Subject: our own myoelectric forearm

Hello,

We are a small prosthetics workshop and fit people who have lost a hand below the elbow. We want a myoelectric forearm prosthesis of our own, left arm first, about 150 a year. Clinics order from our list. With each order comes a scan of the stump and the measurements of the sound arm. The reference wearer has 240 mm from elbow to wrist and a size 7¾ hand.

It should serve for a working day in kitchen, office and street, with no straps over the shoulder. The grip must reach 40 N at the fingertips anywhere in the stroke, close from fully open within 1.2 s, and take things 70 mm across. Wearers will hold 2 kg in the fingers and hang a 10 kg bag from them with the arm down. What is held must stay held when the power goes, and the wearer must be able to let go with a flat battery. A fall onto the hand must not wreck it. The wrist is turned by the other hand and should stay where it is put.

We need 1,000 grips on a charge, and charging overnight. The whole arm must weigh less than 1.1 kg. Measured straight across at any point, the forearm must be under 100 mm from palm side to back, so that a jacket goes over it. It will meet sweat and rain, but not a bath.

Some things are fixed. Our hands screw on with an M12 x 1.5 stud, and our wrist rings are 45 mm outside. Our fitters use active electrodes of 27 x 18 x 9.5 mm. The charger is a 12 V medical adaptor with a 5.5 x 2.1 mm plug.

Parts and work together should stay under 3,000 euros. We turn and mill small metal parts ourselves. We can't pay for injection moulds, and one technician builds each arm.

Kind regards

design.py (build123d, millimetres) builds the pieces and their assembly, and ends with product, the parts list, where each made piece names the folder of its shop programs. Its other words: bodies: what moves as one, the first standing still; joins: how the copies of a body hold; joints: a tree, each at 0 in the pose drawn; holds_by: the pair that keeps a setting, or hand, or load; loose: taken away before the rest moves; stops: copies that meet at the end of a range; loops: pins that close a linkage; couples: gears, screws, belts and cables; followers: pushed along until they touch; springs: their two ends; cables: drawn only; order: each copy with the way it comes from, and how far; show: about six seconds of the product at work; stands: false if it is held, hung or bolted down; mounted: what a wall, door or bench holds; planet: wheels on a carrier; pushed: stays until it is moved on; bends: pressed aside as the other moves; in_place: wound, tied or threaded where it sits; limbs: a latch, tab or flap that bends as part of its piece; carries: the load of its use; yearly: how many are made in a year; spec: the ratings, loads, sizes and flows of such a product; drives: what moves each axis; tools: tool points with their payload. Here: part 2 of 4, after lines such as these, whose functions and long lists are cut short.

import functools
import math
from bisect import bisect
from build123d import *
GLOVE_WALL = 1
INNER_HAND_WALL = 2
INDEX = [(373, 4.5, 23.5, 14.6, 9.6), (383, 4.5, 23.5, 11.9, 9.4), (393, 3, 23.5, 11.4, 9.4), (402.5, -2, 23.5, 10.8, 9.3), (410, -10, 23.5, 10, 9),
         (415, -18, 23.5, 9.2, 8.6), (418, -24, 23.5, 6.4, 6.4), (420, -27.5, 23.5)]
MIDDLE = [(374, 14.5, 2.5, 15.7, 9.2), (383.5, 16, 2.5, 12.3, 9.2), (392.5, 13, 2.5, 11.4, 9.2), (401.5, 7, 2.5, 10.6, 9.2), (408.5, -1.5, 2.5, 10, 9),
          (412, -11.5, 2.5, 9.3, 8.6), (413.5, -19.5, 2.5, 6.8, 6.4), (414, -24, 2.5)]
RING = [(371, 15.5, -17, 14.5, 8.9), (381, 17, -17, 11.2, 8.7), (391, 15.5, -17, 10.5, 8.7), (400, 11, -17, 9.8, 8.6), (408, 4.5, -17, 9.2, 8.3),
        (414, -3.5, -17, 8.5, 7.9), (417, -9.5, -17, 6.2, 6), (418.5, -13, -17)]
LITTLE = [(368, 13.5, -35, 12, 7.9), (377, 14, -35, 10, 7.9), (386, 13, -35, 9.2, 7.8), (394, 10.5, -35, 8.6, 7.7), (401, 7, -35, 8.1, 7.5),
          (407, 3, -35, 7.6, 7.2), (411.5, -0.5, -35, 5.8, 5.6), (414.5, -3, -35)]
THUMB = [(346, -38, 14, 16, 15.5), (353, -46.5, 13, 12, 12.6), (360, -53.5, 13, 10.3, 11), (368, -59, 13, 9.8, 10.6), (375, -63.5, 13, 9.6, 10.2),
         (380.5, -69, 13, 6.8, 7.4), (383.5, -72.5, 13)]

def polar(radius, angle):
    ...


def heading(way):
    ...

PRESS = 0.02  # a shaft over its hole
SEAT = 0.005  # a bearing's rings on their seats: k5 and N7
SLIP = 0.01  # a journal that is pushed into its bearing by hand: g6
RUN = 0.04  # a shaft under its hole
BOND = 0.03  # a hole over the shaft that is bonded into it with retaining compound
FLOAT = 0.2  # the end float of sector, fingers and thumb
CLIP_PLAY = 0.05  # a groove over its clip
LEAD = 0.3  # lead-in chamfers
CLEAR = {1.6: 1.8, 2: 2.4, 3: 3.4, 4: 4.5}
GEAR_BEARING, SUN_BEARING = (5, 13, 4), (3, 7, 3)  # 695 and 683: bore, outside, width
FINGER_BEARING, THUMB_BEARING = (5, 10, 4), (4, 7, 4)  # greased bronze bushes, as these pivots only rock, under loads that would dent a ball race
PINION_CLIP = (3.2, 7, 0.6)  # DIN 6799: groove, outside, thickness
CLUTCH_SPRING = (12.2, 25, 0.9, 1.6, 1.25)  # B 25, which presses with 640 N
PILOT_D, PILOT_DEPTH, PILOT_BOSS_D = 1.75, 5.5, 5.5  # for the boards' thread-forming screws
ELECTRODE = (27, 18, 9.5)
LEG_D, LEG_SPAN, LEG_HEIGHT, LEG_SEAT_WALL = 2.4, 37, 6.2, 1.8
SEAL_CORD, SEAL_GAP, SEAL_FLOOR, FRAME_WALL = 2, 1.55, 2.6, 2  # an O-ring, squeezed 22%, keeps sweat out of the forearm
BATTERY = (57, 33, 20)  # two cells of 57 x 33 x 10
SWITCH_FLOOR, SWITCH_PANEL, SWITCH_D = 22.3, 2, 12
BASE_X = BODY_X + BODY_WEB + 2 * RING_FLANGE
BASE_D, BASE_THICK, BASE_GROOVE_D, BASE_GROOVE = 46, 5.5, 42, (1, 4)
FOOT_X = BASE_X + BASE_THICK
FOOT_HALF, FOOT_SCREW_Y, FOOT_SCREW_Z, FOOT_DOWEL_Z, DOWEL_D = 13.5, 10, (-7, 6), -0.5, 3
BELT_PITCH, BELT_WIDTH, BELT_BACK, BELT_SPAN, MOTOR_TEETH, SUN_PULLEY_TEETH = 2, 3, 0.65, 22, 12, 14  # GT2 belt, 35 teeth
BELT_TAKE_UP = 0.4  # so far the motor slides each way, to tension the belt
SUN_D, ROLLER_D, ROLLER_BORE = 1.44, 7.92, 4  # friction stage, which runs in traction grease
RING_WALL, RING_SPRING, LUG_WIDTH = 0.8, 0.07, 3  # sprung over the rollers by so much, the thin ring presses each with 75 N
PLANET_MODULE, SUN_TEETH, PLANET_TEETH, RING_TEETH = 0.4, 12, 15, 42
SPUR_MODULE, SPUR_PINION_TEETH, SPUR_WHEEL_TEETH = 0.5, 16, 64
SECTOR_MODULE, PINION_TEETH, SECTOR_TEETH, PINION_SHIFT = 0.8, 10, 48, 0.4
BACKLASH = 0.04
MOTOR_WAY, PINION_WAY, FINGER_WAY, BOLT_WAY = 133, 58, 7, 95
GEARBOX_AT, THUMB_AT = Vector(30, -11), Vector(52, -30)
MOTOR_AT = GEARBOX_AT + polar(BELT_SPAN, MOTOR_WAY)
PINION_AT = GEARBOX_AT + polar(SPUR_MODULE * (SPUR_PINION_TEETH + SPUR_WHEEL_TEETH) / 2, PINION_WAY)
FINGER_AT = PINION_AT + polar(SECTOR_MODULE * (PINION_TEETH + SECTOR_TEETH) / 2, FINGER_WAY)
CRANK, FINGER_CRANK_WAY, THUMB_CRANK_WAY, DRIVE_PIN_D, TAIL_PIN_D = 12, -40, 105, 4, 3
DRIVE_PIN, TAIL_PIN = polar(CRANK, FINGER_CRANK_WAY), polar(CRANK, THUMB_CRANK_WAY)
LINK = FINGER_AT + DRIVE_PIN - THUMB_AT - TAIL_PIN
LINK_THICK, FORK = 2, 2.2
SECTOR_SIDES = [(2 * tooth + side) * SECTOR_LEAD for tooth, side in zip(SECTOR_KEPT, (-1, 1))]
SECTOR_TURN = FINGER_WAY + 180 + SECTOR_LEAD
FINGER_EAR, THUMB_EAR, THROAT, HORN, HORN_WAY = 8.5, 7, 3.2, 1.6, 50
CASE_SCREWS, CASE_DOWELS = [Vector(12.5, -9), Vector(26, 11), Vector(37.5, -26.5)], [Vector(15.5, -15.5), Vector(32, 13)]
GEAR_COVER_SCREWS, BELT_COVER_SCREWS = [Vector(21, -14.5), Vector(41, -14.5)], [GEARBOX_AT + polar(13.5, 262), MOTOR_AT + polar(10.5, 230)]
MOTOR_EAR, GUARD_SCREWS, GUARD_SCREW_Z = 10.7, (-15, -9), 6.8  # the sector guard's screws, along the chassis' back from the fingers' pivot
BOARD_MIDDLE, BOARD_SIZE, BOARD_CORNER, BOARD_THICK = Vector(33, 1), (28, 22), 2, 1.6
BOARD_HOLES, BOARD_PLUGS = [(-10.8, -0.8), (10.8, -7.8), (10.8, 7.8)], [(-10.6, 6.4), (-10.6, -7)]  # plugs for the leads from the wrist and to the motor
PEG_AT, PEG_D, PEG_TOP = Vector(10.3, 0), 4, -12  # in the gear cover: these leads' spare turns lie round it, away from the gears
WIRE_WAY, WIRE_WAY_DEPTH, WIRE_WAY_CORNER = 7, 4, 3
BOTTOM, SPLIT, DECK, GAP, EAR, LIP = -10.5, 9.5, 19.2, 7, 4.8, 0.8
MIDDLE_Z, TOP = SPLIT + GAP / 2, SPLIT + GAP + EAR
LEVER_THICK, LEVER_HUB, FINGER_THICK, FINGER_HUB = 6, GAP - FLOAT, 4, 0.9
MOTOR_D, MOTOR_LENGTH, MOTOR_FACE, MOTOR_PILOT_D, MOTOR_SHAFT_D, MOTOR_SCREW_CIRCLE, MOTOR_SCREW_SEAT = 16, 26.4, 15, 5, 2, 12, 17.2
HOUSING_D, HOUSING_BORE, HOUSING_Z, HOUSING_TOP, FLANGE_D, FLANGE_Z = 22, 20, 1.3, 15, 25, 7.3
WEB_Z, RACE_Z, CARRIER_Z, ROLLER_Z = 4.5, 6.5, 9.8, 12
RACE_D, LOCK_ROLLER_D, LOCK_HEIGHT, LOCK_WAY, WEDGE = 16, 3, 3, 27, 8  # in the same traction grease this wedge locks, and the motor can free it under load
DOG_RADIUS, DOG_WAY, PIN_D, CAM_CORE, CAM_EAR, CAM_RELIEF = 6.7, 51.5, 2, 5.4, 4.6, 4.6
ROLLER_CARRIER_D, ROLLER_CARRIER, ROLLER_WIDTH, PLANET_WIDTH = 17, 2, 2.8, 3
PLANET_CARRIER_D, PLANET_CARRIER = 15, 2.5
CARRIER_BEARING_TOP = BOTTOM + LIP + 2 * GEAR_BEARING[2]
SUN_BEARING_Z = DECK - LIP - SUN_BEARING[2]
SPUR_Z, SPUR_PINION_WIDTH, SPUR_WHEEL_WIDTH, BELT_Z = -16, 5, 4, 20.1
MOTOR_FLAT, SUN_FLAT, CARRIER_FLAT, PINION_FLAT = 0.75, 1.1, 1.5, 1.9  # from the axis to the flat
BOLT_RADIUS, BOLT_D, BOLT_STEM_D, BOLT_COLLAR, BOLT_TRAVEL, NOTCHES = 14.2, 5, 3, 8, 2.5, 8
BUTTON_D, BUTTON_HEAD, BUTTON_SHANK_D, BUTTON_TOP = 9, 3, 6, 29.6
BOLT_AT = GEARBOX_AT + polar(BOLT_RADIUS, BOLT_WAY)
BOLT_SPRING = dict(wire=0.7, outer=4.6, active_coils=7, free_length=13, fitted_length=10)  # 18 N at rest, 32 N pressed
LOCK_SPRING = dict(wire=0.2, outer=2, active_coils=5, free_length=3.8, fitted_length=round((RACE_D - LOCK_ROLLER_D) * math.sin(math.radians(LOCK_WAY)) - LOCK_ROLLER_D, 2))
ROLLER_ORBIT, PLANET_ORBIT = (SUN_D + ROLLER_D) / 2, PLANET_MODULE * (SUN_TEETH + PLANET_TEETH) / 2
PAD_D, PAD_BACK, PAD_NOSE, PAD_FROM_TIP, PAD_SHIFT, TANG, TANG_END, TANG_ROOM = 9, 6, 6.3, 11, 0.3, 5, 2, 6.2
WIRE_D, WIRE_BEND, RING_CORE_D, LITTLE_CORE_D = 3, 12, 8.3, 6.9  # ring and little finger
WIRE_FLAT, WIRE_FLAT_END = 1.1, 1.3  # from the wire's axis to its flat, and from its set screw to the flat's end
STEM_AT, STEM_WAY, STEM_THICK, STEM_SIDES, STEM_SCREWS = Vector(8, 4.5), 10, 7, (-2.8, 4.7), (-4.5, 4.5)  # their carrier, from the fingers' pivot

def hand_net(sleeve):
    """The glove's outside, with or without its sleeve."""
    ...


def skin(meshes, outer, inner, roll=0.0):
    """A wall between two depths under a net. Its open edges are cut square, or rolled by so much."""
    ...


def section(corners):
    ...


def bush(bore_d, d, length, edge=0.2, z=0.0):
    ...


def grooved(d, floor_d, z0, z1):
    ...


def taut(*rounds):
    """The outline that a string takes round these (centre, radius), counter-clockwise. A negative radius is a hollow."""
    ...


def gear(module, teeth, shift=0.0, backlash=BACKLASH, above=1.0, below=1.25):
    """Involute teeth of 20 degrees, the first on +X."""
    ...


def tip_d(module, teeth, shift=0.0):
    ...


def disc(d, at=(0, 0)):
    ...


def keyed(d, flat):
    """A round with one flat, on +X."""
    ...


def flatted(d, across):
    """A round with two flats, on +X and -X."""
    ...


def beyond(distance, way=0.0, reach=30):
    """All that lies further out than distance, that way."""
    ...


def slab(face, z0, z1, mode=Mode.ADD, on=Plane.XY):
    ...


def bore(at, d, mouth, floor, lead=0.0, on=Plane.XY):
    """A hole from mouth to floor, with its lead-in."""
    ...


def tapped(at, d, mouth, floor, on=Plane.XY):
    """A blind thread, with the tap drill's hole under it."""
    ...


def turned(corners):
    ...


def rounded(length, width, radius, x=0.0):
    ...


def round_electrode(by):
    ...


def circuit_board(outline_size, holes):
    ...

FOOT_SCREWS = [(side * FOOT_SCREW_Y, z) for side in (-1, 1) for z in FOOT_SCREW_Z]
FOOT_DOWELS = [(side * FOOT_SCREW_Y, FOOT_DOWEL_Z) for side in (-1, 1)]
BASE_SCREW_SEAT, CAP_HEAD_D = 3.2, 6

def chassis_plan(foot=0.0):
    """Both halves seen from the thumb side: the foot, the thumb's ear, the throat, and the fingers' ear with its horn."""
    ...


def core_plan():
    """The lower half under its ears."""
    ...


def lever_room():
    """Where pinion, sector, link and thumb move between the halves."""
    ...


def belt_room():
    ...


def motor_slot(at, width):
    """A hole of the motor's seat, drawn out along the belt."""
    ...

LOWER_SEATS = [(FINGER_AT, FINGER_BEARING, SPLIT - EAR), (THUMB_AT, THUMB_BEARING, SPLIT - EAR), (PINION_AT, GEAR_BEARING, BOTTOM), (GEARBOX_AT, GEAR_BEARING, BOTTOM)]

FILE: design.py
UPPER_SEATS = [(FINGER_AT, FINGER_BEARING, TOP), (THUMB_AT, THUMB_BEARING, TOP), (PINION_AT, GEAR_BEARING, TOP), (GEARBOX_AT, SUN_BEARING, DECK)]
MOTOR_SCREWS = [MOTOR_AT + polar(MOTOR_SCREW_CIRCLE / 2, MOTOR_WAY + 60 + 120 * k) for k in range(3)]
SPRING_FLOOR = SPLIT - BOLT_COLLAR - BOLT_SPRING["fitted_length"]
MOTOR_BORE, FLANGE_BORE, CARRIER_BORE, BOLT_GUIDE_D, MOTOR_HEAD_D = MOTOR_D + 2 * BELT_TAKE_UP + 0.2, FLANGE_D + 0.3, PLANET_CARRIER_D + 1, BOLT_STEM_D + 0.1, 3.3
FLANGE_FLOOR, HOUSING_CEILING, LIP_UNDER = FLANGE_Z - 0.2, HOUSING_TOP + 0.15, 1.5
CASE_SCREW_SEAT, CASE_THREAD, DOWEL_DEPTH, COVER_THREAD, FOOT_THREAD, FOOT_DOWEL_DEPTH, UPPER_FOOT = 15.5, 5.5, 4.5, 5, 6.5, 4.5, 1
BACK_WAY = heading(MOTOR_AT - FINGER_AT) - math.degrees(math.acos((FINGER_EAR - MOTOR_EAR) / (MOTOR_AT - FINGER_AT).length))
CHASSIS_BACK = Plane(FINGER_AT + polar(FINGER_EAR, BACK_WAY) + (0, 0, GUARD_SCREW_Z), x_dir=polar(1, BACK_WAY - 90), z_dir=polar(1, BACK_WAY))


@functools.cache
def make_lower_chassis():
    with BuildPart() as half:
        slab(chassis_plan(), SPLIT - EAR, SPLIT)
        slab(core_plan(), BOTTOM, SPLIT - EAR)
        slab(rounded(2 * WIRE_WAY_DEPTH, WIRE_WAY, WIRE_WAY_CORNER), BOTTOM, SPLIT, Mode.SUBTRACT)
        bore(MOTOR_AT, MOTOR_BORE, SPLIT, BOTTOM)
        bore(GEARBOX_AT, FLANGE_BORE, SPLIT, FLANGE_FLOOR)
        bore(GEARBOX_AT, HOUSING_D + RUN, FLANGE_FLOOR, HOUSING_Z, LEAD)
        bore(GEARBOX_AT, CARRIER_BORE, HOUSING_Z, CARRIER_BEARING_TOP)
        for at, (_, d, _), face in LOWER_SEATS:
            bore(at, d - SEAT, CARRIER_BEARING_TOP if at is GEARBOX_AT else SPLIT, face + LIP, LEAD)
            bore(at, d - LIP_UNDER, face + LIP, face)
        bore(BOLT_AT, BOLT_D, SPLIT, SPRING_FLOOR)
        for at in CASE_DOWELS:
            bore(at, DOWEL_D - PRESS, SPLIT, SPLIT - DOWEL_DEPTH, LEAD)
        for at in CASE_SCREWS:
            tapped(at, 3, SPLIT, SPLIT - CASE_THREAD)
        for at in GEAR_COVER_SCREWS:
            tapped(at, 2, BOTTOM, BOTTOM + COVER_THREAD)
        for along in GUARD_SCREWS:
            tapped((along, 0), 2, 0, -COVER_THREAD, CHASSIS_BACK)
        for at in FOOT_SCREWS:
            tapped(at, 3, 0, FOOT_THREAD, Plane.YZ)
        for at in FOOT_DOWELS:
            bore(at, DOWEL_D - PRESS, 0, FOOT_DOWEL_DEPTH, on=Plane.YZ)
    return half.part


@functools.cache
def make_upper_chassis():
    with BuildPart() as half:
        slab(chassis_plan(UPPER_FOOT), SPLIT, TOP)
        slab(lever_room(), SPLIT, SPLIT + GAP, Mode.SUBTRACT)
        slab(belt_room(), DECK, TOP, Mode.SUBTRACT)
        bore(MOTOR_AT, MOTOR_BORE, SPLIT, MOTOR_FACE, LEAD)
        slab(motor_slot(MOTOR_AT, MOTOR_PILOT_D + 0.1), MOTOR_FACE, DECK, Mode.SUBTRACT)
        for at in MOTOR_SCREWS:
            slab(motor_slot(at, CLEAR[1.6]), MOTOR_FACE, MOTOR_SCREW_SEAT, Mode.SUBTRACT)
            slab(motor_slot(at, MOTOR_HEAD_D), MOTOR_SCREW_SEAT, DECK, Mode.SUBTRACT)
        for at in BELT_COVER_SCREWS:
            tapped(at, 2, DECK, DECK - COVER_THREAD)
        bore(GEARBOX_AT, HOUSING_D + RUN, SPLIT, HOUSING_CEILING, LEAD)
        for at, (_, d, _), face in UPPER_SEATS:
            bore(at, d - SEAT, HOUSING_CEILING if at is GEARBOX_AT else SPLIT + GAP, face - LIP, LEAD)
            bore(at, d - LIP_UNDER, face - LIP, face)
        bore(BOLT_AT, BOLT_GUIDE_D, SPLIT, TOP, LEAD)
        for at in CASE_DOWELS:
            bore(at, DOWEL_D + PRESS, SPLIT, SPLIT + DOWEL_DEPTH, LEAD)
        for at in CASE_SCREWS:
            bore(at, CLEAR[3], SPLIT, CASE_SCREW_SEAT)
            bore(at, CAP_HEAD_D, TOP, CASE_SCREW_SEAT)
    return half.part


# ---- Drive

def pulley_d(teeth):
    return round(teeth * BELT_PITCH / math.pi - 0.51, 2)


PULLEY_FLANGE, PULLEY_WIDTH, PULLEY_HUB_D = 0.5, 3.4, 4.3
GROOVE_DEPTH, GROOVE_RADIUS, GROOVE_HALF, TOOTH_TIP = 0.75, 0.57, 0.73, 0.15  # the 2GT groove
MOTOR_PULLEY_Z = BELT_Z - 0.2 - PULLEY_FLANGE
SUN_PULLEY_TOP = BELT_Z + BELT_WIDTH + 0.2 + PULLEY_FLANGE


def pulley_plan(teeth):
    """Round-bottomed grooves that flare toward rounded tips."""
    rim = pulley_d(teeth) / 2
    spread = math.degrees(math.asin(GROOVE_HALF / (rim - TOOTH_TIP)))
    tip, groove = (rim - TOOTH_TIP, TOOTH_TIP), (rim - GROOVE_DEPTH + GROOVE_RADIUS, -GROOVE_RADIUS)
    return taut(*((polar(reach, 360 * k / teeth + side * spread), radius) for k in range(teeth) for side, (reach, radius) in ((-1, tip), (0, groove), (1, tip))))


# Each pulley: its teeth, the diameter and flat of its shaft, and the length of its hub
MOTOR_PULLEY = MOTOR_TEETH, MOTOR_SHAFT_D, MOTOR_FLAT, 0
SUN_PULLEY = SUN_PULLEY_TEETH, SUN_BEARING[0], SUN_FLAT, SUN_PULLEY_TOP - PULLEY_FLANGE - PULLEY_WIDTH - DECK + LIP


def pulley_bore(d, flat):
    return keyed(d + BOND, flat + BOND / 2)


def pulley(teeth, d, flat, hub):
    """Driven by its shaft's flat, and bonded on."""
    top = PULLEY_FLANGE + PULLEY_WIDTH
    with BuildPart() as wheel:
        slab(disc(pulley_d(teeth) + 2), 0, PULLEY_FLANGE)
        slab(pulley_plan(teeth), PULLEY_FLANGE, top)
        if hub:
            slab(disc(PULLEY_HUB_D), top, top + hub)
        slab(pulley_bore(d, flat), 0, top + hub, Mode.SUBTRACT)
    return wheel.part


def make_motor_pulley():
    return pulley(*MOTOR_PULLEY)


def make_sun_pulley():
    return pulley(*SUN_PULLEY)


SUN_COLLAR, SUN_NOSE_D, SUN_NOSE, SUN_JOURNAL_D = HOUSING_TOP - ROLLER_Z, 1.1, 1.6, SUN_BEARING[0] - SLIP  # the tapered nose spreads the rollers as it goes in
SUN_TOP, SUN_FLAT_Z = SUN_PULLEY_TOP - ROLLER_Z, DECK - LIP - ROLLER_Z
SUN_SHAFT = [(0, -SUN_NOSE), (SUN_NOSE_D, -SUN_NOSE), (SUN_D, 0), (SUN_D, SUN_COLLAR), (4.2, SUN_COLLAR), (4.2, SUN_BEARING_Z - ROLLER_Z),
             (SUN_JOURNAL_D, SUN_BEARING_Z - ROLLER_Z), (SUN_JOURNAL_D, SUN_TOP, LEAD), (0, SUN_TOP)]
FRICTION_ROLLER = bush(ROLLER_BORE, ROLLER_D, ROLLER_WIDTH)
ROLLER_BUSH = bush(PIN_D + 0.1, ROLLER_BORE + PRESS, ROLLER_WIDTH)  # loose on its pin, so that the roller can settle on the sun
ROLLER_RING_BORE = SUN_D + 2 * ROLLER_D - RING_SPRING  # ground last, to suit its sun and its rollers as measured with their bushes in
LUG_D, LUG_WAYS = HOUSING_D - 0.4, (0, 120, 240)
ROLLER_PINS = [polar(ROLLER_ORBIT, 90 + 120 * k) for k in range(3)]
DOG_PINS = [polar(DOG_RADIUS, turn + side * DOG_WAY) for turn in (0, 180) for side in (-1, 1)]
LOCK_ROLLERS = [polar((RACE_D - LOCK_ROLLER_D) / 2, turn + side * LOCK_WAY) for turn in (0, 180) for side in (-1, 1)]


def make_sun_shaft():
    with BuildPart() as shaft:
        revolve(section(SUN_SHAFT), Axis.Z)
        slab(beyond(SUN_FLAT), SUN_FLAT_Z, SUN_TOP, Mode.SUBTRACT)
    return shaft.part


def make_friction_roller():
    return turned(FRICTION_ROLLER)


def make_roller_bush():
    return turned(ROLLER_BUSH)


def ring_plan():
    wall_d = ROLLER_RING_BORE + 2 * RING_WALL
    with BuildSketch() as plan:
        Circle(wall_d / 2)
        with PolarLocations(wall_d / 2, len(LUG_WAYS)):
            Rectangle(HOUSING_D - wall_d, LUG_WIDTH - 0.1)
        fillet([v for v in plan.vertices() if abs(Vector(v).length - wall_d / 2) < 1e-3 and abs(v.Y) > 1], 0.8)
        Circle(LUG_D / 2, mode=Mode.INTERSECT)
    return plan.sketch.face()


def make_roller_ring():
    """The stage's spring: it floats clear of the housing, and only its lugs keep it from turning."""
    with BuildPart() as ring:
        slab(ring_plan(), 0, HOUSING_TOP - ROLLER_Z)
        bore((0, 0), ROLLER_RING_BORE, HOUSING_TOP - ROLLER_Z, 0, 0.2)
    return ring.part


ROLLER_CARRIER_BLANK = bush(2, ROLLER_CARRIER_D, ROLLER_CARRIER)


def make_roller_carrier():
    """Three pins carry the rollers; four reach down into the backlock."""
    with BuildPart() as carrier:
        revolve(section(ROLLER_CARRIER_BLANK), Axis.Z)
        with Locations(*ROLLER_PINS, *DOG_PINS):
            Hole((PIN_D - PRESS) / 2)
    return carrier.part


BUSH_D, RING_GEAR_PRESS = 5, 0.05
HOUSING_FOOT_D = HOUSING_D - 0.03  # it swells when the ring gear is pressed in
BACKLOCK_HOUSING = [(d, z - HOUSING_Z, *edge) for d, z, *edge in [
    (HOUSING_BORE, HOUSING_Z, 0.2), (HOUSING_FOOT_D, HOUSING_Z, LEAD), (HOUSING_FOOT_D, FLANGE_Z), (FLANGE_D, FLANGE_Z), (FLANGE_D, SPLIT - 0.2), (HOUSING_D, SPLIT - 0.2),
    (HOUSING_D, HOUSING_TOP, LEAD), (HOUSING_BORE, HOUSING_TOP, 0.2), (HOUSING_BORE, ROLLER_Z), (ROLLER_CARRIER_D + 0.6, ROLLER_Z), (ROLLER_CARRIER_D + 0.6, CARRIER_Z - 0.1),
    (RACE_D, CARRIER_Z - 0.1, 0.2), (RACE_D, RACE_Z), (BUSH_D, RACE_Z), (BUSH_D, WEB_Z), (HOUSING_BORE, WEB_Z)]]
SUN_BUSH = bush(3, BUSH_D + PRESS, RACE_Z - WEB_Z)


def make_backlock_housing():
    with BuildPart() as housing:
        revolve(section(BACKLOCK_HOUSING), Axis.Z)
        with PolarLocations(BOLT_RADIUS, NOTCHES):
            Hole(BOLT_D / 2)
        for way in LUG_WAYS:
            slab(Rot(0, 0, way) * Pos(HOUSING_BORE / 2, 0) * Face.make_rect(4, LUG_WIDTH), ROLLER_Z - HOUSING_Z, HOUSING_TOP - HOUSING_Z, Mode.SUBTRACT)
    return housing.part


def make_sun_bush():
    return turned(SUN_BUSH)


RAMP = (RACE_D - LOCK_ROLLER_D) / 2 * math.cos(math.radians(WEDGE)) - LOCK_ROLLER_D / 2
RAMP_WAYS = [turn + side * (LOCK_WAY - WEDGE) for turn in (0, 180) for side in (-1, 1)]


def cam_plan(ramp=RAMP):
    """Four ramps that wedge the rollers against the race, and two ears that the carrier's pins drive."""
    with BuildSketch() as cam:
        Circle(CAM_CORE)
        add([beyond(CAM_RELIEF, 0), beyond(CAM_RELIEF, 180), *(beyond(ramp, way) for way in RAMP_WAYS)], mode=Mode.SUBTRACT)
        Rectangle(CAM_EAR, RACE_D)
        Circle(RACE_D / 2 - 0.2, mode=Mode.INTERSECT)
        fillet([v for v in cam.vertices() if abs(abs(v.X) - CAM_EAR / 2) < 1e-3 and abs(v.Y) < CAM_CORE], 1.3)
    return cam.sketch.face()


def make_backlock_cam():
    with BuildPart() as cam:
        slab(cam_plan(), 0, LOCK_HEIGHT)
        slab(keyed(3, SUN_FLAT), 0, LOCK_HEIGHT, Mode.SUBTRACT)
    return cam.part


PLANET_Z = HOUSING_Z
SUN_STEM = RACE_Z + 0.1 + LOCK_HEIGHT - PLANET_Z
SUN_PINION = [(0, 0), (tip_d(PLANET_MODULE, SUN_TEETH), 0), (tip_d(PLANET_MODULE, SUN_TEETH), PLANET_WIDTH), (3 - RUN, PLANET_WIDTH), (3 - RUN, SUN_STEM, 0.2), (0, SUN_STEM)]
PLANET = [(PIN_D + 0.03, 0, 0.2), (tip_d(PLANET_MODULE, PLANET_TEETH), 0), (tip_d(PLANET_MODULE, PLANET_TEETH), PLANET_WIDTH), (PIN_D + 0.03, PLANET_WIDTH, 0.2)]


def make_sun_pinion():
    with BuildPart() as pinion:
        slab(gear(PLANET_MODULE, SUN_TEETH), 0, PLANET_WIDTH)
        revolve(section([(0, PLANET_WIDTH), *SUN_PINION[3:]]), Axis.Z)
        slab(beyond(SUN_FLAT - SLIP), SUN_STEM - LOCK_HEIGHT, SUN_STEM, Mode.SUBTRACT)
    return pinion.part


def make_planet():
    with BuildPart() as planet:
        revolve(section(PLANET), Axis.Z)
        slab(gear(PLANET_MODULE, PLANET_TEETH, above=1.05), 0, PLANET_WIDTH, Mode.INTERSECT)
    return planet.part


def ring_teeth():
    return gear(PLANET_MODULE, RING_TEETH, backlash=-BACKLASH, above=1.25, below=0.7)


RING_GEAR_PILOT = PLANET_MODULE * (RING_TEETH - 2)
RING_GEAR_BLANK = [(RING_GEAR_PILOT, 0, 0.5), *bush(0, HOUSING_BORE + RING_GEAR_PRESS, WEB_Z - HOUSING_Z)[1:3], (RING_GEAR_PILOT, WEB_Z - HOUSING_Z)]


def make_ring_gear():
    """Its teeth are chamfered underneath, where they meet the planets."""
    with BuildPart() as ring:
        revolve(section(RING_GEAR_BLANK), Axis.Z)
        slab(ring_teeth(), 0, WEB_Z - HOUSING_Z, Mode.SUBTRACT)
    return ring.part


def clipped_end(d, clip):
    """A shaft's end under z = 0, with the groove for its E-clip."""
    groove_d, _, thick = clip
    return [(0, -thick - 1.25), (d, -thick - 1.25, LEAD), *grooved(d, groove_d, -thick - CLIP_PLAY, 0)]


CARRIER_TOP = PLANET_Z - 0.2 - SPUR_Z
SPUR_SEAT_D, SHOULDER_D = 4, 6.4
PLANET_CARRIER_BLANK = [*clipped_end(SPUR_SEAT_D, PINION_CLIP), (SPUR_SEAT_D, SPUR_PINION_WIDTH), (GEAR_BEARING[0] + SEAT, SPUR_PINION_WIDTH, 0.2),
                        (GEAR_BEARING[0] + SEAT, CARRIER_BEARING_TOP - SPUR_Z), (SHOULDER_D, CARRIER_BEARING_TOP - SPUR_Z), (SHOULDER_D, CARRIER_TOP - PLANET_CARRIER),
                        (PLANET_CARRIER_D, CARRIER_TOP - PLANET_CARRIER), (PLANET_CARRIER_D, CARRIER_TOP, 0.2), (0, CARRIER_TOP)]

PLANET_PINS = [polar(PLANET_ORBIT, 120 * k) for k in range(3)]


def make_planet_carrier():
    with BuildPart() as carrier:
        revolve(section(PLANET_CARRIER_BLANK), Axis.Z)
        slab(beyond(CARRIER_FLAT - SLIP), -3, SPUR_PINION_WIDTH, Mode.SUBTRACT)
        with Locations(*PLANET_PINS):
            Hole((PIN_D - PRESS) / 2)
    return carrier.part


SPUR_PINION_BORE = SPUR_SEAT_D + RUN  # broached wide, as it closes a little in hardening


def make_spur_pinion():
    with BuildPart() as pinion:
        slab(gear(SPUR_MODULE, SPUR_PINION_TEETH), 0, SPUR_PINION_WIDTH)
        slab(keyed(SPUR_PINION_BORE, CARRIER_FLAT), 0, SPUR_PINION_WIDTH, Mode.SUBTRACT)
    return pinion.part


# The slip clutch: the spur wheel turns freely on its hub, squeezed between two bronze discs by a disc spring. Its nut is set to slip at 1.9 N m,
# which is 9 N m at the fingers: they give way in a fall, and can be forced open without power
WHEEL_Z, WHEEL_RECESS, LINING = SPUR_Z + (SPUR_PINION_WIDTH - SPUR_WHEEL_WIDTH) / 2, 1.2, 0.8
CLUTCH_D, CLUTCH_FLANGE, BARREL_D, BARREL_FLATS, BARREL_PITCH, CLUTCH_NUT = 25, 1.1, 12, 10.5, 0.75, 2.5
LINING_LEVELS = (WHEEL_Z + SPUR_WHEEL_WIDTH - WHEEL_RECESS, WHEEL_Z + WHEEL_RECESS - LINING)
CLUTCH_NUT_Z = LINING_LEVELS[1] - CLUTCH_SPRING[-1] - CLUTCH_NUT
CLUTCH_Z, CLUTCH_WELL_D, CLUTCH_WELL = CLUTCH_NUT_Z - 0.35, 6, 2.5
BARREL, BARREL_THREAD, CLUTCH_PILOT = LINING_LEVELS[0] + LINING - CLUTCH_Z, LINING_LEVELS[1] - CLUTCH_Z - 0.2, 2 * PINION_FLAT - 0.1
CLUTCH_HUB = [(CLUTCH_WELL_D, 0), (BARREL_D, 0, 0.5), (BARREL_D, BARREL), (CLUTCH_D, BARREL), (CLUTCH_D, BARREL + CLUTCH_FLANGE, 0.2),
              (CLUTCH_PILOT, BARREL + CLUTCH_FLANGE), (CLUTCH_PILOT, CLUTCH_WELL), (CLUTCH_WELL_D, CLUTCH_WELL)]
WHEEL_BORE, WHEEL_D, RECESS_D = BARREL_D + RUN, tip_d(SPUR_MODULE, SPUR_WHEEL_TEETH), CLUTCH_D + 1
SPUR_WHEEL = [(RECESS_D, 0), (WHEEL_D, 0), (WHEEL_D, SPUR_WHEEL_WIDTH), (RECESS_D, SPUR_WHEEL_WIDTH), (RECESS_D, SPUR_WHEEL_WIDTH - WHEEL_RECESS),
              (WHEEL_BORE, SPUR_WHEEL_WIDTH - WHEEL_RECESS), (WHEEL_BORE, WHEEL_RECESS), (RECESS_D, WHEEL_RECESS)]


def make_spur_wheel():
    with BuildPart() as wheel:
        revolve(section(SPUR_WHEEL), Axis.Z)
        slab(gear(SPUR_MODULE, SPUR_WHEEL_TEETH, above=1.05), 0, SPUR_WHEEL_WIDTH, Mode.INTERSECT)
    return wheel.part


def clutch_bore():
    return flatted(JOURNAL_D + RUN, 2 * PINION_FLAT + RUN)


def make_clutch_hub():
    with BuildPart() as hub:
        revolve(section(CLUTCH_HUB), Axis.Z)
        slab(clutch_bore(), 0, BARREL + CLUTCH_FLANGE, Mode.SUBTRACT)
        for way in (0, 180):
            slab(beyond(BARREL_FLATS / 2, way), 0, BARREL, Mode.SUBTRACT)
    return hub.part


def lining_hole():
    return flatted(BARREL_D + 0.3, BARREL_FLATS + 0.2)


def make_clutch_disc():
    """Keyed to the hub, so that slipping never turns the nut."""
    with BuildPart() as lining:
        slab(disc(CLUTCH_D), 0, LINING)
        slab(lining_hole(), 0, LINING, Mode.SUBTRACT)
    return lining.part


PINION_Z, PINION_D = CLUTCH_Z + CLUTCH_WELL + 0.1, tip_d(SECTOR_MODULE, PINION_TEETH, PINION_SHIFT)
PINION_FLATS, PINION_TEETH_Z = CLUTCH_Z + BARREL + CLUTCH_FLANGE - PINION_Z, (SPLIT + 0.2 - PINION_Z, SPLIT + GAP - 0.3 - PINION_Z)
PINION_SEATS = (BOTTOM + LIP + GEAR_BEARING[2] + 0.1 - PINION_Z, SPLIT + GAP - PINION_Z)  # the upper bearing locates, the lower one floats
JOURNAL_D, PINION_END, END_THREAD, CLUTCH_THREAD = GEAR_BEARING[0] - SLIP, PINION_SEATS[1] + GEAR_BEARING[2] - 0.2, 6.5, 4.5
OUTPUT_PINION = [(0, 0), (JOURNAL_D, 0, LEAD), (JOURNAL_D, PINION_SEATS[0]), (SHOULDER_D, PINION_SEATS[0]),
                 (SHOULDER_D, PINION_TEETH_Z[0]), (PINION_D, PINION_TEETH_Z[0]), (PINION_D, PINION_TEETH_Z[1]), (SHOULDER_D, PINION_TEETH_Z[1]),
                 (SHOULDER_D, PINION_SEATS[1]), (JOURNAL_D, PINION_SEATS[1]), (JOURNAL_D, PINION_END, LEAD), (0, PINION_END)]


def make_output_pinion():
    with BuildPart() as pinion:
        revolve(section([c for c in OUTPUT_PINION if c[0] != PINION_D]), Axis.Z)
        slab(gear(SECTOR_MODULE, PINION_TEETH, PINION_SHIFT), *PINION_TEETH_Z)
        for way in (0, 180):
            slab(beyond(PINION_FLAT - SLIP, way), 0, PINION_FLATS, Mode.SUBTRACT)
        tapped((0, 0), 2, 0, CLUTCH_THREAD)
        tapped((0, 0), 3, PINION_END, PINION_END - END_THREAD)
    return pinion.part


BOLT_TOP, BUTTON = BUTTON_TOP - SPLIT + BOLT_COLLAR, BUTTON_TOP - DECK - BOLT_TRAVEL
RELEASE_BOLT = [(0, 0), (BOLT_D - RUN, 0, LEAD), (BOLT_D - RUN, BOLT_COLLAR, LEAD), (BOLT_STEM_D, BOLT_COLLAR), (BOLT_STEM_D, BOLT_TOP, LEAD), (0, BOLT_TOP)]
RELEASE_BUTTON = [(BOLT_STEM_D + BOND, 0, 0.2), (BUTTON_SHANK_D, 0, 0.2), (BUTTON_SHANK_D, BUTTON - BUTTON_HEAD), (BUTTON_D, BUTTON - BUTTON_HEAD, 0.2),
                  (BUTTON_D, BUTTON, 0.8), (BOLT_STEM_D + BOND, BUTTON)]


def make_release_bolt():
    """Its collar lies in a notch of the backlock housing. Pressed in, it frees the housing and with it the grip."""
    return turned(RELEASE_BOLT)


def make_release_button():
    return turned(RELEASE_BUTTON)


# ---- Hard covers, which keep the inner hand off belt, gears and board

COVER_WALL, COVER_FOOT = 1.2, 2
BELT_CEILING = SUN_PULLEY_TOP + 0.4
DISH_FLOOR_D, DISH_D, DISH_TOP = 12, 19, BUTTON_TOP + 0.2
DISH_FALL, DISH_WAY = 20, 115  # its rim follows the inner hand: it falls by so many degrees, this way
KNEE, KEEL, KEEL_AT, KEEL_SCALE, SKIRT, BOARD_Z = -18, -29.2, Vector(50, 2), 0.64, -6, -23.6
SKIRT_RADIUS = WHEEL_D / 2 + 1.9
GEAR_COVER_RIM = [(Vector(5.3, -8.5), 5), *((at, 4.2) for at in GEAR_COVER_SCREWS), (PINION_AT, SKIRT_RADIUS), (Vector(5.3, 8.5), 5)]


def belt_cover_plan(wall):
    return taut((GEARBOX_AT, 5.8 + wall), (BOLT_AT, DISH_FLOOR_D / 2 + wall), (MOTOR_AT, 5.5 + wall))


def make_belt_cover():
    """The dish round the release button is felt through the covers. It keeps flat things off the button, and lets a covered thumb press it home."""
    roof = BELT_CEILING + COVER_WALL
    with BuildPart() as dish:
        revolve(section([(0, BELT_CEILING), (DISH_FLOOR_D + COVER_WALL, BELT_CEILING), (DISH_D + 2 * COVER_WALL, DISH_TOP - 0.6), (DISH_D + 2 * COVER_WALL, DISH_TOP, 0.3),
                         (DISH_D, DISH_TOP), (DISH_FLOOR_D, roof), (0, roof)]), Axis.Z)
        split(bisect_by=Plane((0, 0, DISH_TOP), z_dir=polar(math.tan(math.radians(DISH_FALL)), DISH_WAY) + (0, 0, 1)), keep=Keep.BOTTOM)
    with BuildPart() as cover:
        slab(belt_cover_plan(COVER_WALL), DECK, roof)
        chamfer([edge for edge in cover.edges().group_by(Axis.Z)[-1]], 0.6)
        add(Pos(BOLT_AT) * dish.part)
        for at, toward in zip(BELT_COVER_SCREWS, (GEARBOX_AT, MOTOR_AT)):
            slab(taut((at, 2.6), (toward, 4.5)), DECK, DECK + COVER_FOOT)
            bore(at, CLEAR[2], DECK + COVER_FOOT, DECK)
        slab(belt_cover_plan(0), DECK, BELT_CEILING, Mode.SUBTRACT)
        slab(Pos(42.2, GEARBOX_AT.Y + 15) * Face.make_rect(20, 30), DECK, TOP + 0.2, Mode.SUBTRACT)  # over the step beside the deck
        bore(BOLT_AT, BUTTON_D + 0.6, roof, BELT_CEILING)
    return cover.part


GUARD_ROUNDS = [(Vector(35, 13), 1), (Vector(61, 13), 1), (Vector(49.6, 19.4), 2.7)]  # round the path of the sector's teeth
GUARD_WALL, GUARD_FLOOR, GUARD_CEILING = 1, MIDDLE_Z - LEVER_THICK / 2 - 0.4, MIDDLE_Z + LEVER_THICK / 2 + 0.4
GUARD_BOTTOM, HEEL_Z, HEEL_WAY, HEEL_ARC, HEEL_PLAY = GUARD_SCREW_Z - 3.2, BOTTOM + 0.5, 30, 90, 0.1  # its heel, round the output pinion's axis
HEEL_D = 2 * (SKIRT_RADIUS - COVER_WALL - HEEL_PLAY)
GUARD_BEAD_D, GUARD_BEAD_AT = 2.4, (38, 16.5)  # a blunt end for the hood's flatter slope


def make_sector_guard():
    """A hood on the chassis' back, into which the sector's teeth swing as the hand shuts.
    Its heel stands between the chassis and the gear cover's skirt, and keeps that off the spur wheel when the back of the hand is pressed."""
    with BuildPart() as heel:
        revolve(Pos(PINION_AT) * Rot(0, 0, HEEL_WAY) * section([(0, HEEL_Z), (HEEL_D, HEEL_Z, 0.6), (HEEL_D, GUARD_BOTTOM), (0, GUARD_BOTTOM)]),
                Axis(PINION_AT, (0, 0, 1)), HEEL_ARC)
        slab(Face(core_plan().outer_wire().offset_2d(HEEL_PLAY)), HEEL_Z, GUARD_BOTTOM, Mode.SUBTRACT)
    with BuildPart() as guard:
        slab(taut(*((at, radius + GUARD_WALL) for at, radius in GUARD_ROUNDS)), GUARD_BOTTOM, GUARD_CEILING + GUARD_WALL)
        fillet(guard.edges().group_by(Axis.Z)[-1], GUARD_WALL + 0.3)
        slab(disc(GUARD_BEAD_D, GUARD_BEAD_AT), GUARD_BOTTOM, GUARD_CEILING + GUARD_WALL)
        slab(taut(*GUARD_ROUNDS), GUARD_FLOOR, GUARD_CEILING, Mode.SUBTRACT)
        slab(Face.make_rect(80, 40), -20, 0, Mode.SUBTRACT, CHASSIS_BACK)
        for along in GUARD_SCREWS:
            bore((along, 0), CLEAR[2], COVER_FOOT, 0, on=CHASSIS_BACK)
            bore((along, 0), 4.1, 10, COVER_FOOT, on=CHASSIS_BACK)
        add(heel.part)
    return guard.part


def hull(inset):
    """The gear cover's outside, or its inside: upright round the gears, then drawn in like a boat."""
    knee, keel = (taut(*((KEEL_AT + (at - KEEL_AT) * by, radius * by - inset) for at, radius in GEAR_COVER_RIM)) for by in (1, KEEL_SCALE))
    with BuildPart() as body:
        loft([Pos(0, 0, KEEL + inset) * keel, Pos(0, 0, KNEE) * knee], ruled=True)
        slab(knee, KNEE, SKIRT)
    return body.part


def make_gear_cover():
    """It carries the control board, and its skirt stands round the spur wheel where that overhangs the chassis."""
    outside, inside, posts = hull(0), hull(COVER_WALL), [BOARD_MIDDLE + at for at in BOARD_HOLES]
    with BuildPart() as cover:
        add(outside)
        add(inside, mode=Mode.SUBTRACT)
        slab(taut(((-5, -25), 0), ((65, -25), 0), ((65, -11), 0), ((-5, -11), 0)), BOTTOM, SKIRT, Mode.SUBTRACT)
        slab(beyond(-17, 180), BOTTOM, SKIRT, Mode.SUBTRACT)
        for at in GEAR_COVER_SCREWS:
            slab(disc(6.8, at), KEEL, BOTTOM)
        for at in posts:
            slab(disc(PILOT_BOSS_D, at), KEEL, BOARD_Z)
        slab(disc(PEG_D, PEG_AT), KEEL, PEG_TOP)
        add(outside, mode=Mode.INTERSECT)
        for at in GEAR_COVER_SCREWS:
            bore(at, 4.4, KEEL, BOTTOM - COVER_FOOT)
            bore(at, CLEAR[2], BOTTOM - COVER_FOOT, BOTTOM)
        for at in posts:
            bore(at, PILOT_D, BOARD_Z, KEEL)
    return cover.part


def make_control_board():
    return circuit_board(BOARD_SIZE, BOARD_HOLES)


# ---- Fingers and thumb, each round its own pivot

HUB_D, THUMB_HUB_D, SECTOR_BOSS = 7.4, 5.5, 6.6
SECTOR_PIN_WAY = FINGER_CRANK_WAY - SECTOR_TURN
SECTOR_FORK, THUMB_FORK = (6.4, SECTOR_PIN_WAY - 20), (7.4, THUMB_CRANK_WAY)  # the slots' floors: distance and way
SECTOR_HOLE, SECTOR_HOLE_D = polar(12, sum(SECTOR_SIDES) / 2), 6


def sector_plan():
    """The sector before its teeth are cut."""
    radius = tip_d(SECTOR_MODULE, SECTOR_TEETH, -PINION_SHIFT) / 2
    with BuildSketch() as plan:
        Polygon((0, 0), *(polar(2 * radius, side) for side in SECTOR_SIDES), align=None)
        Circle(radius, mode=Mode.INTERSECT)
        add(taut(((0, 0), SECTOR_BOSS), (polar(CRANK, SECTOR_PIN_WAY), 4)))
        fillet([v for v in plan.vertices() if any((Vector(v) - polar(SECTOR_BOSS, side)).length < 0.1 for side in SECTOR_SIDES)], 2.6)
    return plan.sketch.face()


def make_finger_sector():
    with BuildPart() as sector:
        slab(sector_plan(), -LEVER_THICK / 2, LEVER_THICK / 2)
        slab(gear(SECTOR_MODULE, SECTOR_TEETH, -PINION_SHIFT, above=1.05), -GAP, GAP, Mode.INTERSECT)
        slab(disc(HUB_D), -LEVER_HUB / 2, LEVER_HUB / 2)
        slab(beyond(*SECTOR_FORK), -FORK / 2, FORK / 2, Mode.SUBTRACT)
        bore((0, 0), FINGER_BEARING[0], LEVER_HUB / 2, -LEVER_HUB / 2, LEAD)
        bore(polar(CRANK, SECTOR_PIN_WAY), DRIVE_PIN_D - PRESS, LEVER_THICK / 2, -LEVER_THICK / 2, LEAD)
        with Locations(SECTOR_HOLE):
            Hole(SECTOR_HOLE_D / 2)
    return sector.part


def pad_place(rows, pivot, pinch):
    """Where a digit's pad sits, toward the side that pinches, and the way it points."""
    before, tip = (Vector(r[0] - FOOT_X, r[1]) - pivot for r in (rows[-3], rows[-1]))
    way = (tip - before).normalized()
    return tip - way * PAD_FROM_TIP + polar(PAD_SHIFT, heading(way) + pinch), way


def bone(rows, pivot, halves):
    """The stations of a digit's metal: its centre and half its depth at each."""
    return [(Vector(r[0] - FOOT_X, r[1]) - pivot, half) for r, half in zip(rows, halves) if half]


INDEX_BONE, MIDDLE_BONE = (bone(rows, FINGER_AT, (6, 6.6, 7.2, 6, 3.8)) for rows in (INDEX, MIDDLE))
THUMB_BONE = bone(THUMB, THUMB_AT, (5.6, 6, 6.1, 0))
INDEX_PAD, MIDDLE_PAD, THUMB_PAD = pad_place(INDEX, FINGER_AT, -90), pad_place(MIDDLE, FINGER_AT, -90), pad_place(THUMB, THUMB_AT, 90)


def digit_plan(root, stations, pad):
    at, way = pad
    line = [(Vector(), 5.5), *stations, (at - way * (PAD_BACK + 0.5), TANG / 2), (at + way * TANG_END, TANG / 2)]
    across = [polar(half, heading(way if k > len(stations) else line[k + 1][0] - line[max(k - 1, 0)][0]) + 90) for k, (_, half) in enumerate(line)]
    sides = [[p + n * side for (p, _), n in zip(line, across)] for side in (-1, 1)]
    with BuildSketch() as plan:
        Polygon(*sides[0], *sides[1][::-1], align=None)
        fillet([v for v in plan.vertices() if any((Vector(v) - p).length < 1e-4 for side in sides for p in side[2:-2])], 12)
        fillet([v for v in plan.vertices() if any((Vector(v) - side[-1]).length < 1e-4 for side in sides)], 0.8)
        add(root)
    return plan.sketch.face()


def lightening(stations):
    return [(at, 7 if half > 6 else 6) for at, half in stations if half > 4]


STEM_HOLES, SINK_D = [STEM_AT + polar(across, STEM_WAY + 90) for across in STEM_SCREWS], 6.9


def finger_plan(stations, pad, screws=()):
    return digit_plan(taut(((0, 0), 6.2), (DRIVE_PIN, 4.2), (stations[0][0], stations[0][1] + 0.3), *((at, 4.6) for at in screws[-1:])), stations, pad)


def finger(stations, pad, hub_z, screws=()):
    with BuildPart() as piece:
        slab(finger_plan(stations, pad, screws), 0, FINGER_THICK)
        slab(disc(HUB_D), hub_z, hub_z + FINGER_HUB)
        front, back = (FINGER_THICK, 0) if hub_z > 0 else (0, FINGER_THICK)
        bore((0, 0), FINGER_BEARING[0], front + math.copysign(FINGER_HUB, hub_z), back, LEAD)
        bore(DRIVE_PIN, DRIVE_PIN_D + PRESS, front, back, LEAD)
        for at, d in lightening(stations):
            bore(at, d, FINGER_THICK, 0)
        for at in screws:
            bore(at, CLEAR[3], FINGER_THICK, 0, (SINK_D - CLEAR[3]) / 2)
    return piece.part


def make_index_finger():
    return finger(INDEX_BONE, INDEX_PAD, -FINGER_HUB)


def make_middle_finger():
    return finger(MIDDLE_BONE, MIDDLE_PAD, FINGER_THICK, STEM_HOLES)


def thumb_plan():
    return digit_plan(taut(((0, 0), 5.8), (TAIL_PIN, 3.4)), THUMB_BONE, THUMB_PAD)


def tang_room():
    at, way = THUMB_PAD
    return Pos(at) * beyond(-TANG_ROOM, heading(way), 15)


def make_thumb():
    with BuildPart() as thumb:
        slab(thumb_plan(), -LEVER_THICK / 2, LEVER_THICK / 2)
        slab(disc(THUMB_HUB_D), -LEVER_HUB / 2, LEVER_HUB / 2)
        slab(beyond(*THUMB_FORK), -FORK / 2, FORK / 2, Mode.SUBTRACT)
        for side in (-1, 1):
            slab(tang_room(), side * FINGER_THICK / 2, side * GAP, Mode.SUBTRACT)
        bore((0, 0), THUMB_BEARING[0] + BOND, LEVER_HUB / 2, -LEVER_HUB / 2, LEAD)
        bore(TAIL_PIN, TAIL_PIN_D + BOND, LEVER_THICK / 2, -LEVER_THICK / 2, LEAD)
        for at, d in lightening(THUMB_BONE):
            bore(at, d, GAP, -GAP)
    return thumb.part


THUMB_BUSH = bush(THUMB_BEARING[0] + 0.07, THUMB_BEARING[1] + PRESS, THUMB_BEARING[2])  # reamed wide, as it closes a little in its seat


def make_thumb_bush():
    return turned(THUMB_BUSH)


LINK_EYES = [(Vector(), TAIL_PIN_D + 0.03), (Vector(LINK.length, 0), DRIVE_PIN_D + 0.03)]


def link_plan():
    middle = LINK.length / 2
    return taut(((0, 0), 3.4), ((middle, -42.3), -40), ((LINK.length, 0), 3.8), ((middle, 42.3), -40))


def make_thumb_link():
    with BuildPart() as link:
        slab(link_plan(), 0, LINK_THICK)
        for at, d in LINK_EYES:
            bore(at, d, LINK_THICK, 0)
    return link.part


FINGER_SPREAD = GAP / 2 + FINGER_BEARING[2] + FLOAT / 2 + FINGER_HUB
MIDDLE_FINGER_Z, INDEX_FINGER_Z = MIDDLE_Z - FINGER_SPREAD - FINGER_THICK, MIDDLE_Z + FINGER_SPREAD
PIVOT_Z, PIVOT_LENGTH = MIDDLE_FINGER_Z, 2 * (FINGER_SPREAD + FINGER_THICK)  # its screws seat on its ends and squeeze no bush
PIVOT_D = FINGER_BEARING[0] - BOND
PIVOT_SHAFT = [(3, 0), (PIVOT_D, 0, LEAD), (PIVOT_D, PIVOT_LENGTH, LEAD), (3, PIVOT_LENGTH), (3, PIVOT_LENGTH - END_THREAD), (2.5, PIVOT_LENGTH - END_THREAD),
               (2.5, END_THREAD), (3, END_THREAD)]
FINGER_BUSH = bush(FINGER_BEARING[0] + 0.03, FINGER_BEARING[1] + 2 * PRESS, FINGER_BEARING[2])  # 24 MPa at full grip, 61 MPa with the hand forced open under a side load


def make_pivot_shaft():
    """Bonded into the index finger, so that it turns in its bushes."""
    return turned(PIVOT_SHAFT)


def make_finger_bush():
    return turned(FINGER_BUSH)


TANG_SLOT = (FINGER_THICK - 0.2, TANG - 0.2)


def make_tip_pad():
    with BuildPart() as pad:
        with BuildSketch(Plane.XZ):
            with BuildLine():
                Polyline((0, PAD_NOSE), (0, -PAD_BACK), (PAD_D / 2 + 0.1, -PAD_BACK), (PAD_D / 2, 0))
                Bezier((PAD_D / 2, 0), (PAD_D / 2, PAD_NOSE * 0.4), (PAD_D * 0.24, PAD_NOSE), (0, PAD_NOSE))
            make_face()
        revolve()
        slab(Face.make_rect(*TANG_SLOT), -PAD_BACK, TANG_END, Mode.SUBTRACT)
    return pad.part


# The finger carrier's X runs across the wires toward the back of the hand, its Y is the hand's z, and its Z runs along the wires
STEM_HEAD, STEM_THREAD, STEM_LEVELS = 6, 5, (RING[0][2], LITTLE[0][2])


def stem_plan():
    (left, right), half, top, end = STEM_SIDES, STEM_SCREWS[1] + 3, MIDDLE_FINGER_Z, STEM_LEVELS[1] - 2.8
    with BuildSketch() as plan:
        Polygon((left, end), (right, end), (right, top - STEM_HEAD - 3), (half, top - STEM_HEAD), (half, top), (-half, top), (-half, top - STEM_HEAD),
                (left, top - STEM_HEAD - 5), align=None)
        fillet(plan.vertices().filter_by(lambda v: v.Y < top - 1), 2.6)
    return plan.sketch.face()


def make_finger_carrier():
    """It hangs under the middle finger and holds the spring wires of ring and little finger, each by a set screw on its flat."""
    with BuildPart() as carrier:
        slab(stem_plan(), -STEM_THICK / 2, STEM_THICK / 2)
        for level in STEM_LEVELS:
            bore((0, level), WIRE_D + BOND, STEM_THICK / 2, -STEM_THICK / 2, LEAD)
            bore((level, 0), 3, STEM_SIDES[1], 0, on=Plane.YZ)
        for across in STEM_SCREWS:
            tapped((across, 0), 3, -MIDDLE_FINGER_Z, STEM_THREAD - MIDDLE_FINGER_Z, Plane.XZ)
    return carrier.part


def wire_corners(rows, straight):
    """From the carrier's back, straight on for so far, and then along a soft finger."""
    way = polar(1, STEM_WAY)
    return [STEM_AT - way * STEM_THICK / 2, STEM_AT + way * straight, *(Vector(rows[k][0] - FOOT_X, rows[k][1]) - FINGER_AT for k in (2, 3, 4, 5))]


RING_WIRE, LITTLE_WIRE, CORE_FROM = wire_corners(RING, 20), wire_corners(LITTLE, 13), 10


def along_wire(corners, d):
    with BuildPart() as rod:
        with BuildLine():
            FilletPolyline(*corners, radius=WIRE_BEND)
        with BuildSketch(Plane(corners[0], z_dir=corners[1] - corners[0])):
            Circle(d / 2)
        sweep()
    return rod.part


def finger_wire(corners):
    """The set screw bears on its flat, so that a side load can't swivel the finger."""
    rod = along_wire(corners, WIRE_D)
    with BuildPart() as wire:
        add(rod)
        slab(Pos(STEM_AT + polar(WIRE_FLAT_END - 5, STEM_WAY)) * beyond(WIRE_FLAT, STEM_WAY + 90, 5), -WIRE_D, WIRE_D, Mode.SUBTRACT)
    return wire.part


def core_body(corners, d):
    stalk = along_wire([STEM_AT + polar(CORE_FROM, STEM_WAY), *corners[1:]], d)
    with BuildPart() as body:
        add(stalk)
        with BuildSketch(Plane(corners[-1], x_dir=corners[-1] - corners[-2], z_dir=(0, 0, 1))):
            Circle(d / 2)
            Rectangle(d, d, align=Align.MIN, mode=Mode.INTERSECT)
        revolve(axis=Axis(corners[-1], corners[-1] - corners[-2]))
    return body.part


def finger_core(corners, d):
    """Soft filling, moulded over its wire, that rounds the wire's end and fills the inner hand's finger."""
    body, wire = core_body(corners, d), along_wire(corners, WIRE_D)
    with BuildPart() as core:
        add(body)
        add(wire, mode=Mode.SUBTRACT)
    return core.part


def make_ring_finger_wire():
    return finger_wire(RING_WIRE)


def make_little_finger_wire():
    return finger_wire(LITTLE_WIRE)


def make_ring_finger_core():
    return finger_core(RING_WIRE, RING_CORE_D)


def make_little_finger_core():
    return finger_core(LITTLE_WIRE, LITTLE_CORE_D)


def coil(spring):
    return turned(bush(spring["outer"] - 2 * spring["wire"], spring["outer"], spring["fitted_length"], 0))


def make_bolt_spring():
    return coil(BOLT_SPRING)


def make_lock_spring():
    return coil(LOCK_SPRING)


# ---- Soft covers

INNER_HAND_DEPTHS = (GLOVE_WALL + 0.3, GLOVE_WALL + 0.3 + INNER_HAND_WALL)


def inner_hand_lip():
    """It lies in the groove of the hand's base."""
    return Plane.YZ.offset(BASE_X) * turned(bush(BASE_GROOVE_D - 0.2, BASE_D + 3, BASE_GROOVE[1] - BASE_GROOVE[0] - 0.1, 0, BASE_GROOVE[0]))


@functools.cache
def make_inner_hand():
    lip = inner_hand_lip()
    with BuildPart() as hand:
        add(skin(hand_net(False), *INNER_HAND_DEPTHS))
        add(lip)
    return hand.part


@functools.cache
def make_glove():
    with BuildPart() as glove:
        add(skin(hand_net(True), 0, GLOVE_WALL))
    return glove.part


# ---- Bought parts

def hexagon(across_flats):
    return Face(Wire.make_polygon([polar(across_flats / math.sqrt(3), 60 * k) for k in range(6)]))


def screw(d, length, head, key, top):
    """head: its section above the bearing face; key: the hexagon socket's size."""
    with BuildPart() as piece:
        revolve(section([(0, -length), (d, -length, 0.12 * d), *head, (0, top)]), Axis.Z)
        slab(hexagon(key), top - 0.5 * d, top, Mode.SUBTRACT)
    return piece.part


def cap_screw(d, length):
    head_d, key = {1.6: (3, 1.5), 2: (3.8, 1.5), 3: (5.5, 2.5)}[d]
    return screw(d, length, [(d, 0), (head_d, 0), (head_d, d, 0.1 * d)], key, d)


def button_screw(d, length):
    head_d, high, key = 1.9 * d, 0.55 * d, {3: 2, 4: 2.5}[d]
    with BuildPart() as piece:
        with BuildSketch(Plane.XZ):
            with BuildLine():
                Polyline((0.4 * d, high), (0, high), (0, -length), (0.38 * d, -length), (d / 2, 0.12 * d - length), (d / 2, 0), (head_d / 2, 0), (head_d / 2, 0.15 * high))
                RadiusArc((head_d / 2, 0.15 * high), (0.4 * d, high), -1.1 * d)
            make_face()
        revolve()
        slab(hexagon(key), 0.4 * high, high, Mode.SUBTRACT)
    return piece.part


def tapping_screw():
    with BuildPart() as piece:
        revolve(section([(0, -6.5), (2.2, -6.5, 0.5), (2.2, 0), (4.2, 0), (4.2, 1.8, 0.6), (0, 1.8)]), Axis.Z)
        for turn in (0, 90):
            slab(Rot(0, 0, turn) * Face.make_rect(2, 0.5), 0.8, 1.8, Mode.SUBTRACT)
    return piece.part


def disc_spring(bore_d, d, thick, free, fitted):
    """As fitted, with its outer rim on z = 0."""
    return turned([(d - 0.6, 0), (d, 0), (d, thick), (bore_d + 0.6, fitted), (bore_d, fitted), (bore_d, fitted - thick)])


def dowel(d, length):
    return turned(bush(0, d, length, 0.1 * d))


def inner_ring(bearing):
    d, outside, width = bearing
    return turned(bush(d, d + 0.32 * (outside - d), width))


def outer_ring(bearing):
    d, outside, width = bearing
    race, shield = outside - 0.32 * (outside - d), d + 0.32 * (outside - d) + 0.06
    return turned([(race, 0), (outside, 0, 0.2), (outside, width, 0.2), (race, width), (race, width - 0.3), (shield, width - 0.3), (shield, 0.3), (race, 0.3)])


def e_clip(groove_d, outside, thick):
    with BuildPart() as clip:
        with BuildSketch():
            Circle(outside / 2)
            Circle(groove_d / 2, mode=Mode.SUBTRACT)
            Polygon((0, -0.42 * groove_d), (0.3 * groove_d, -0.42 * groove_d), (outside, -0.55 * groove_d), (outside, 0.55 * groove_d),
                    (0.3 * groove_d, 0.42 * groove_d), (0, 0.42 * groove_d), align=None, mode=Mode.SUBTRACT)
        extrude(amount=thick)
    return clip.part


def make_motor_case():
    with BuildPart() as case:
        revolve(section([(0, -MOTOR_LENGTH), (MOTOR_D, -MOTOR_LENGTH, 0.4), (MOTOR_D, 0, 0.3), (MOTOR_PILOT_D - 0.02, 0), (MOTOR_PILOT_D - 0.02, 1, 0.2),
                         (MOTOR_SHAFT_D + RUN, 1), (MOTOR_SHAFT_D + RUN, -4), (13, -4), (13, -23), (0, -23)]), Axis.Z)
        for at in MOTOR_SCREWS:
            bore(at - MOTOR_AT, 1.6, 0, -3.5)
        for side in (-1, 1):  # solder tags
            slab(Pos(0, side * 4) * Face.make_rect(1.6, 0.4), -MOTOR_LENGTH - 2.5, -MOTOR_LENGTH)
    return case.part


def make_motor_rotor():
    with BuildPart() as rotor:
        revolve(section([(0, -22.95), (12.6, -22.95), (12.6, -4.05), (MOTOR_SHAFT_D - SLIP, -4.05), (MOTOR_SHAFT_D - SLIP, 8.6, 0.2), (0, 8.6)]), Axis.Z)
        slab(beyond(MOTOR_FLAT), 3.6, 8.6, Mode.SUBTRACT)
    return rotor.part


def make_belt():
    """The teeth that lie on the pulleys are left off"""
    wheels = [((0, 0), pulley_d(SUN_PULLEY_TEETH) / 2), ((BELT_SPAN, 0), pulley_d(MOTOR_TEETH) / 2)]
    with BuildPart() as belt:
        with BuildSketch():
            add(taut(*((at, r + BELT_BACK) for at, r in wheels)))
            add(taut(*wheels), mode=Mode.SUBTRACT)
            with Locations(*((x, side * (wheels[0][1] + (wheels[1][1] - wheels[0][1]) * x / BELT_SPAN - 0.1)) for x in range(4, BELT_SPAN - 3, BELT_PITCH) for side in (-1, 1))):
                Circle(0.55)
        extrude(amount=BELT_WIDTH)
    return belt.part


def make_electrode():
    high = ELECTRODE[2]
    with BuildPart() as electrode:
        slab(round_electrode(0), 0.4, high)
        fillet(electrode.edges().group_by(Axis.Z)[-1], 2.5)
        for x, wide in ((-9, 5), (0, 3), (9, 5)):  # two signal contacts and the reference
            slab(rounded(wide, 13, 1, x), 0, 0.4)
        slab(disc(LEG_D, (0, LEG_HEIGHT)), -LEG_SPAN / 2, LEG_SPAN / 2, on=Plane.YZ)
        bore((-6, 0), 4, high, high - 0.6)  # gain adjuster
    return electrode.part


def make_electrode_seal():
    """As it lies, stretched round the electrode under its legs."""
    path = Pos(0, 0, SEAL_FLOOR + SEAL_CORD / 2) * round_electrode(SEAL_CORD / 2).outer_wire()
    with BuildPart() as seal:
        with BuildSketch(Plane(path @ 0, z_dir=path % 0)):
            Circle(SEAL_CORD / 2)
        sweep(path=path)
    return seal.part

def make_battery():
    with BuildPart() as pack:
        slab(rounded(*BATTERY[:2], 2), 0, BATTERY[2])
        fillet(pack.edges().group_by(Axis.Z)[-1] + pack.edges().group_by(Axis.Z)[0], 1)
    return pack.part


def make_power_switch():
    with BuildPart() as switch:
        revolve(section([(0, -11), (SWITCH_D, -11, 0.5), (SWITCH_D, -SWITCH_PANEL - 3), (SWITCH_D + 1, -SWITCH_PANEL), (SWITCH_D, -SWITCH_PANEL), (SWITCH_D, 0),
                         (16, 0), (16, 1.5, 0.5), (10, 1.5), (10, 2.8), (4, 3.8), (0, 3.8)]), Axis.Z)
        for side in (-1, 1):
            slab(Pos(side * 3, 0) * Face.make_rect(0.5, 2.4), -15, -11)
    return switch.part


def make_charge_socket():
    return turned([(0, -13), (6.5, -13), (6.5, -8), (8, -8), (8, 0), (10, 0), (10, 2, 0.3), (5.7, 2), (5.7, -7), (2.1, -7), (2.1, 0, 0.4), (0, 0)])
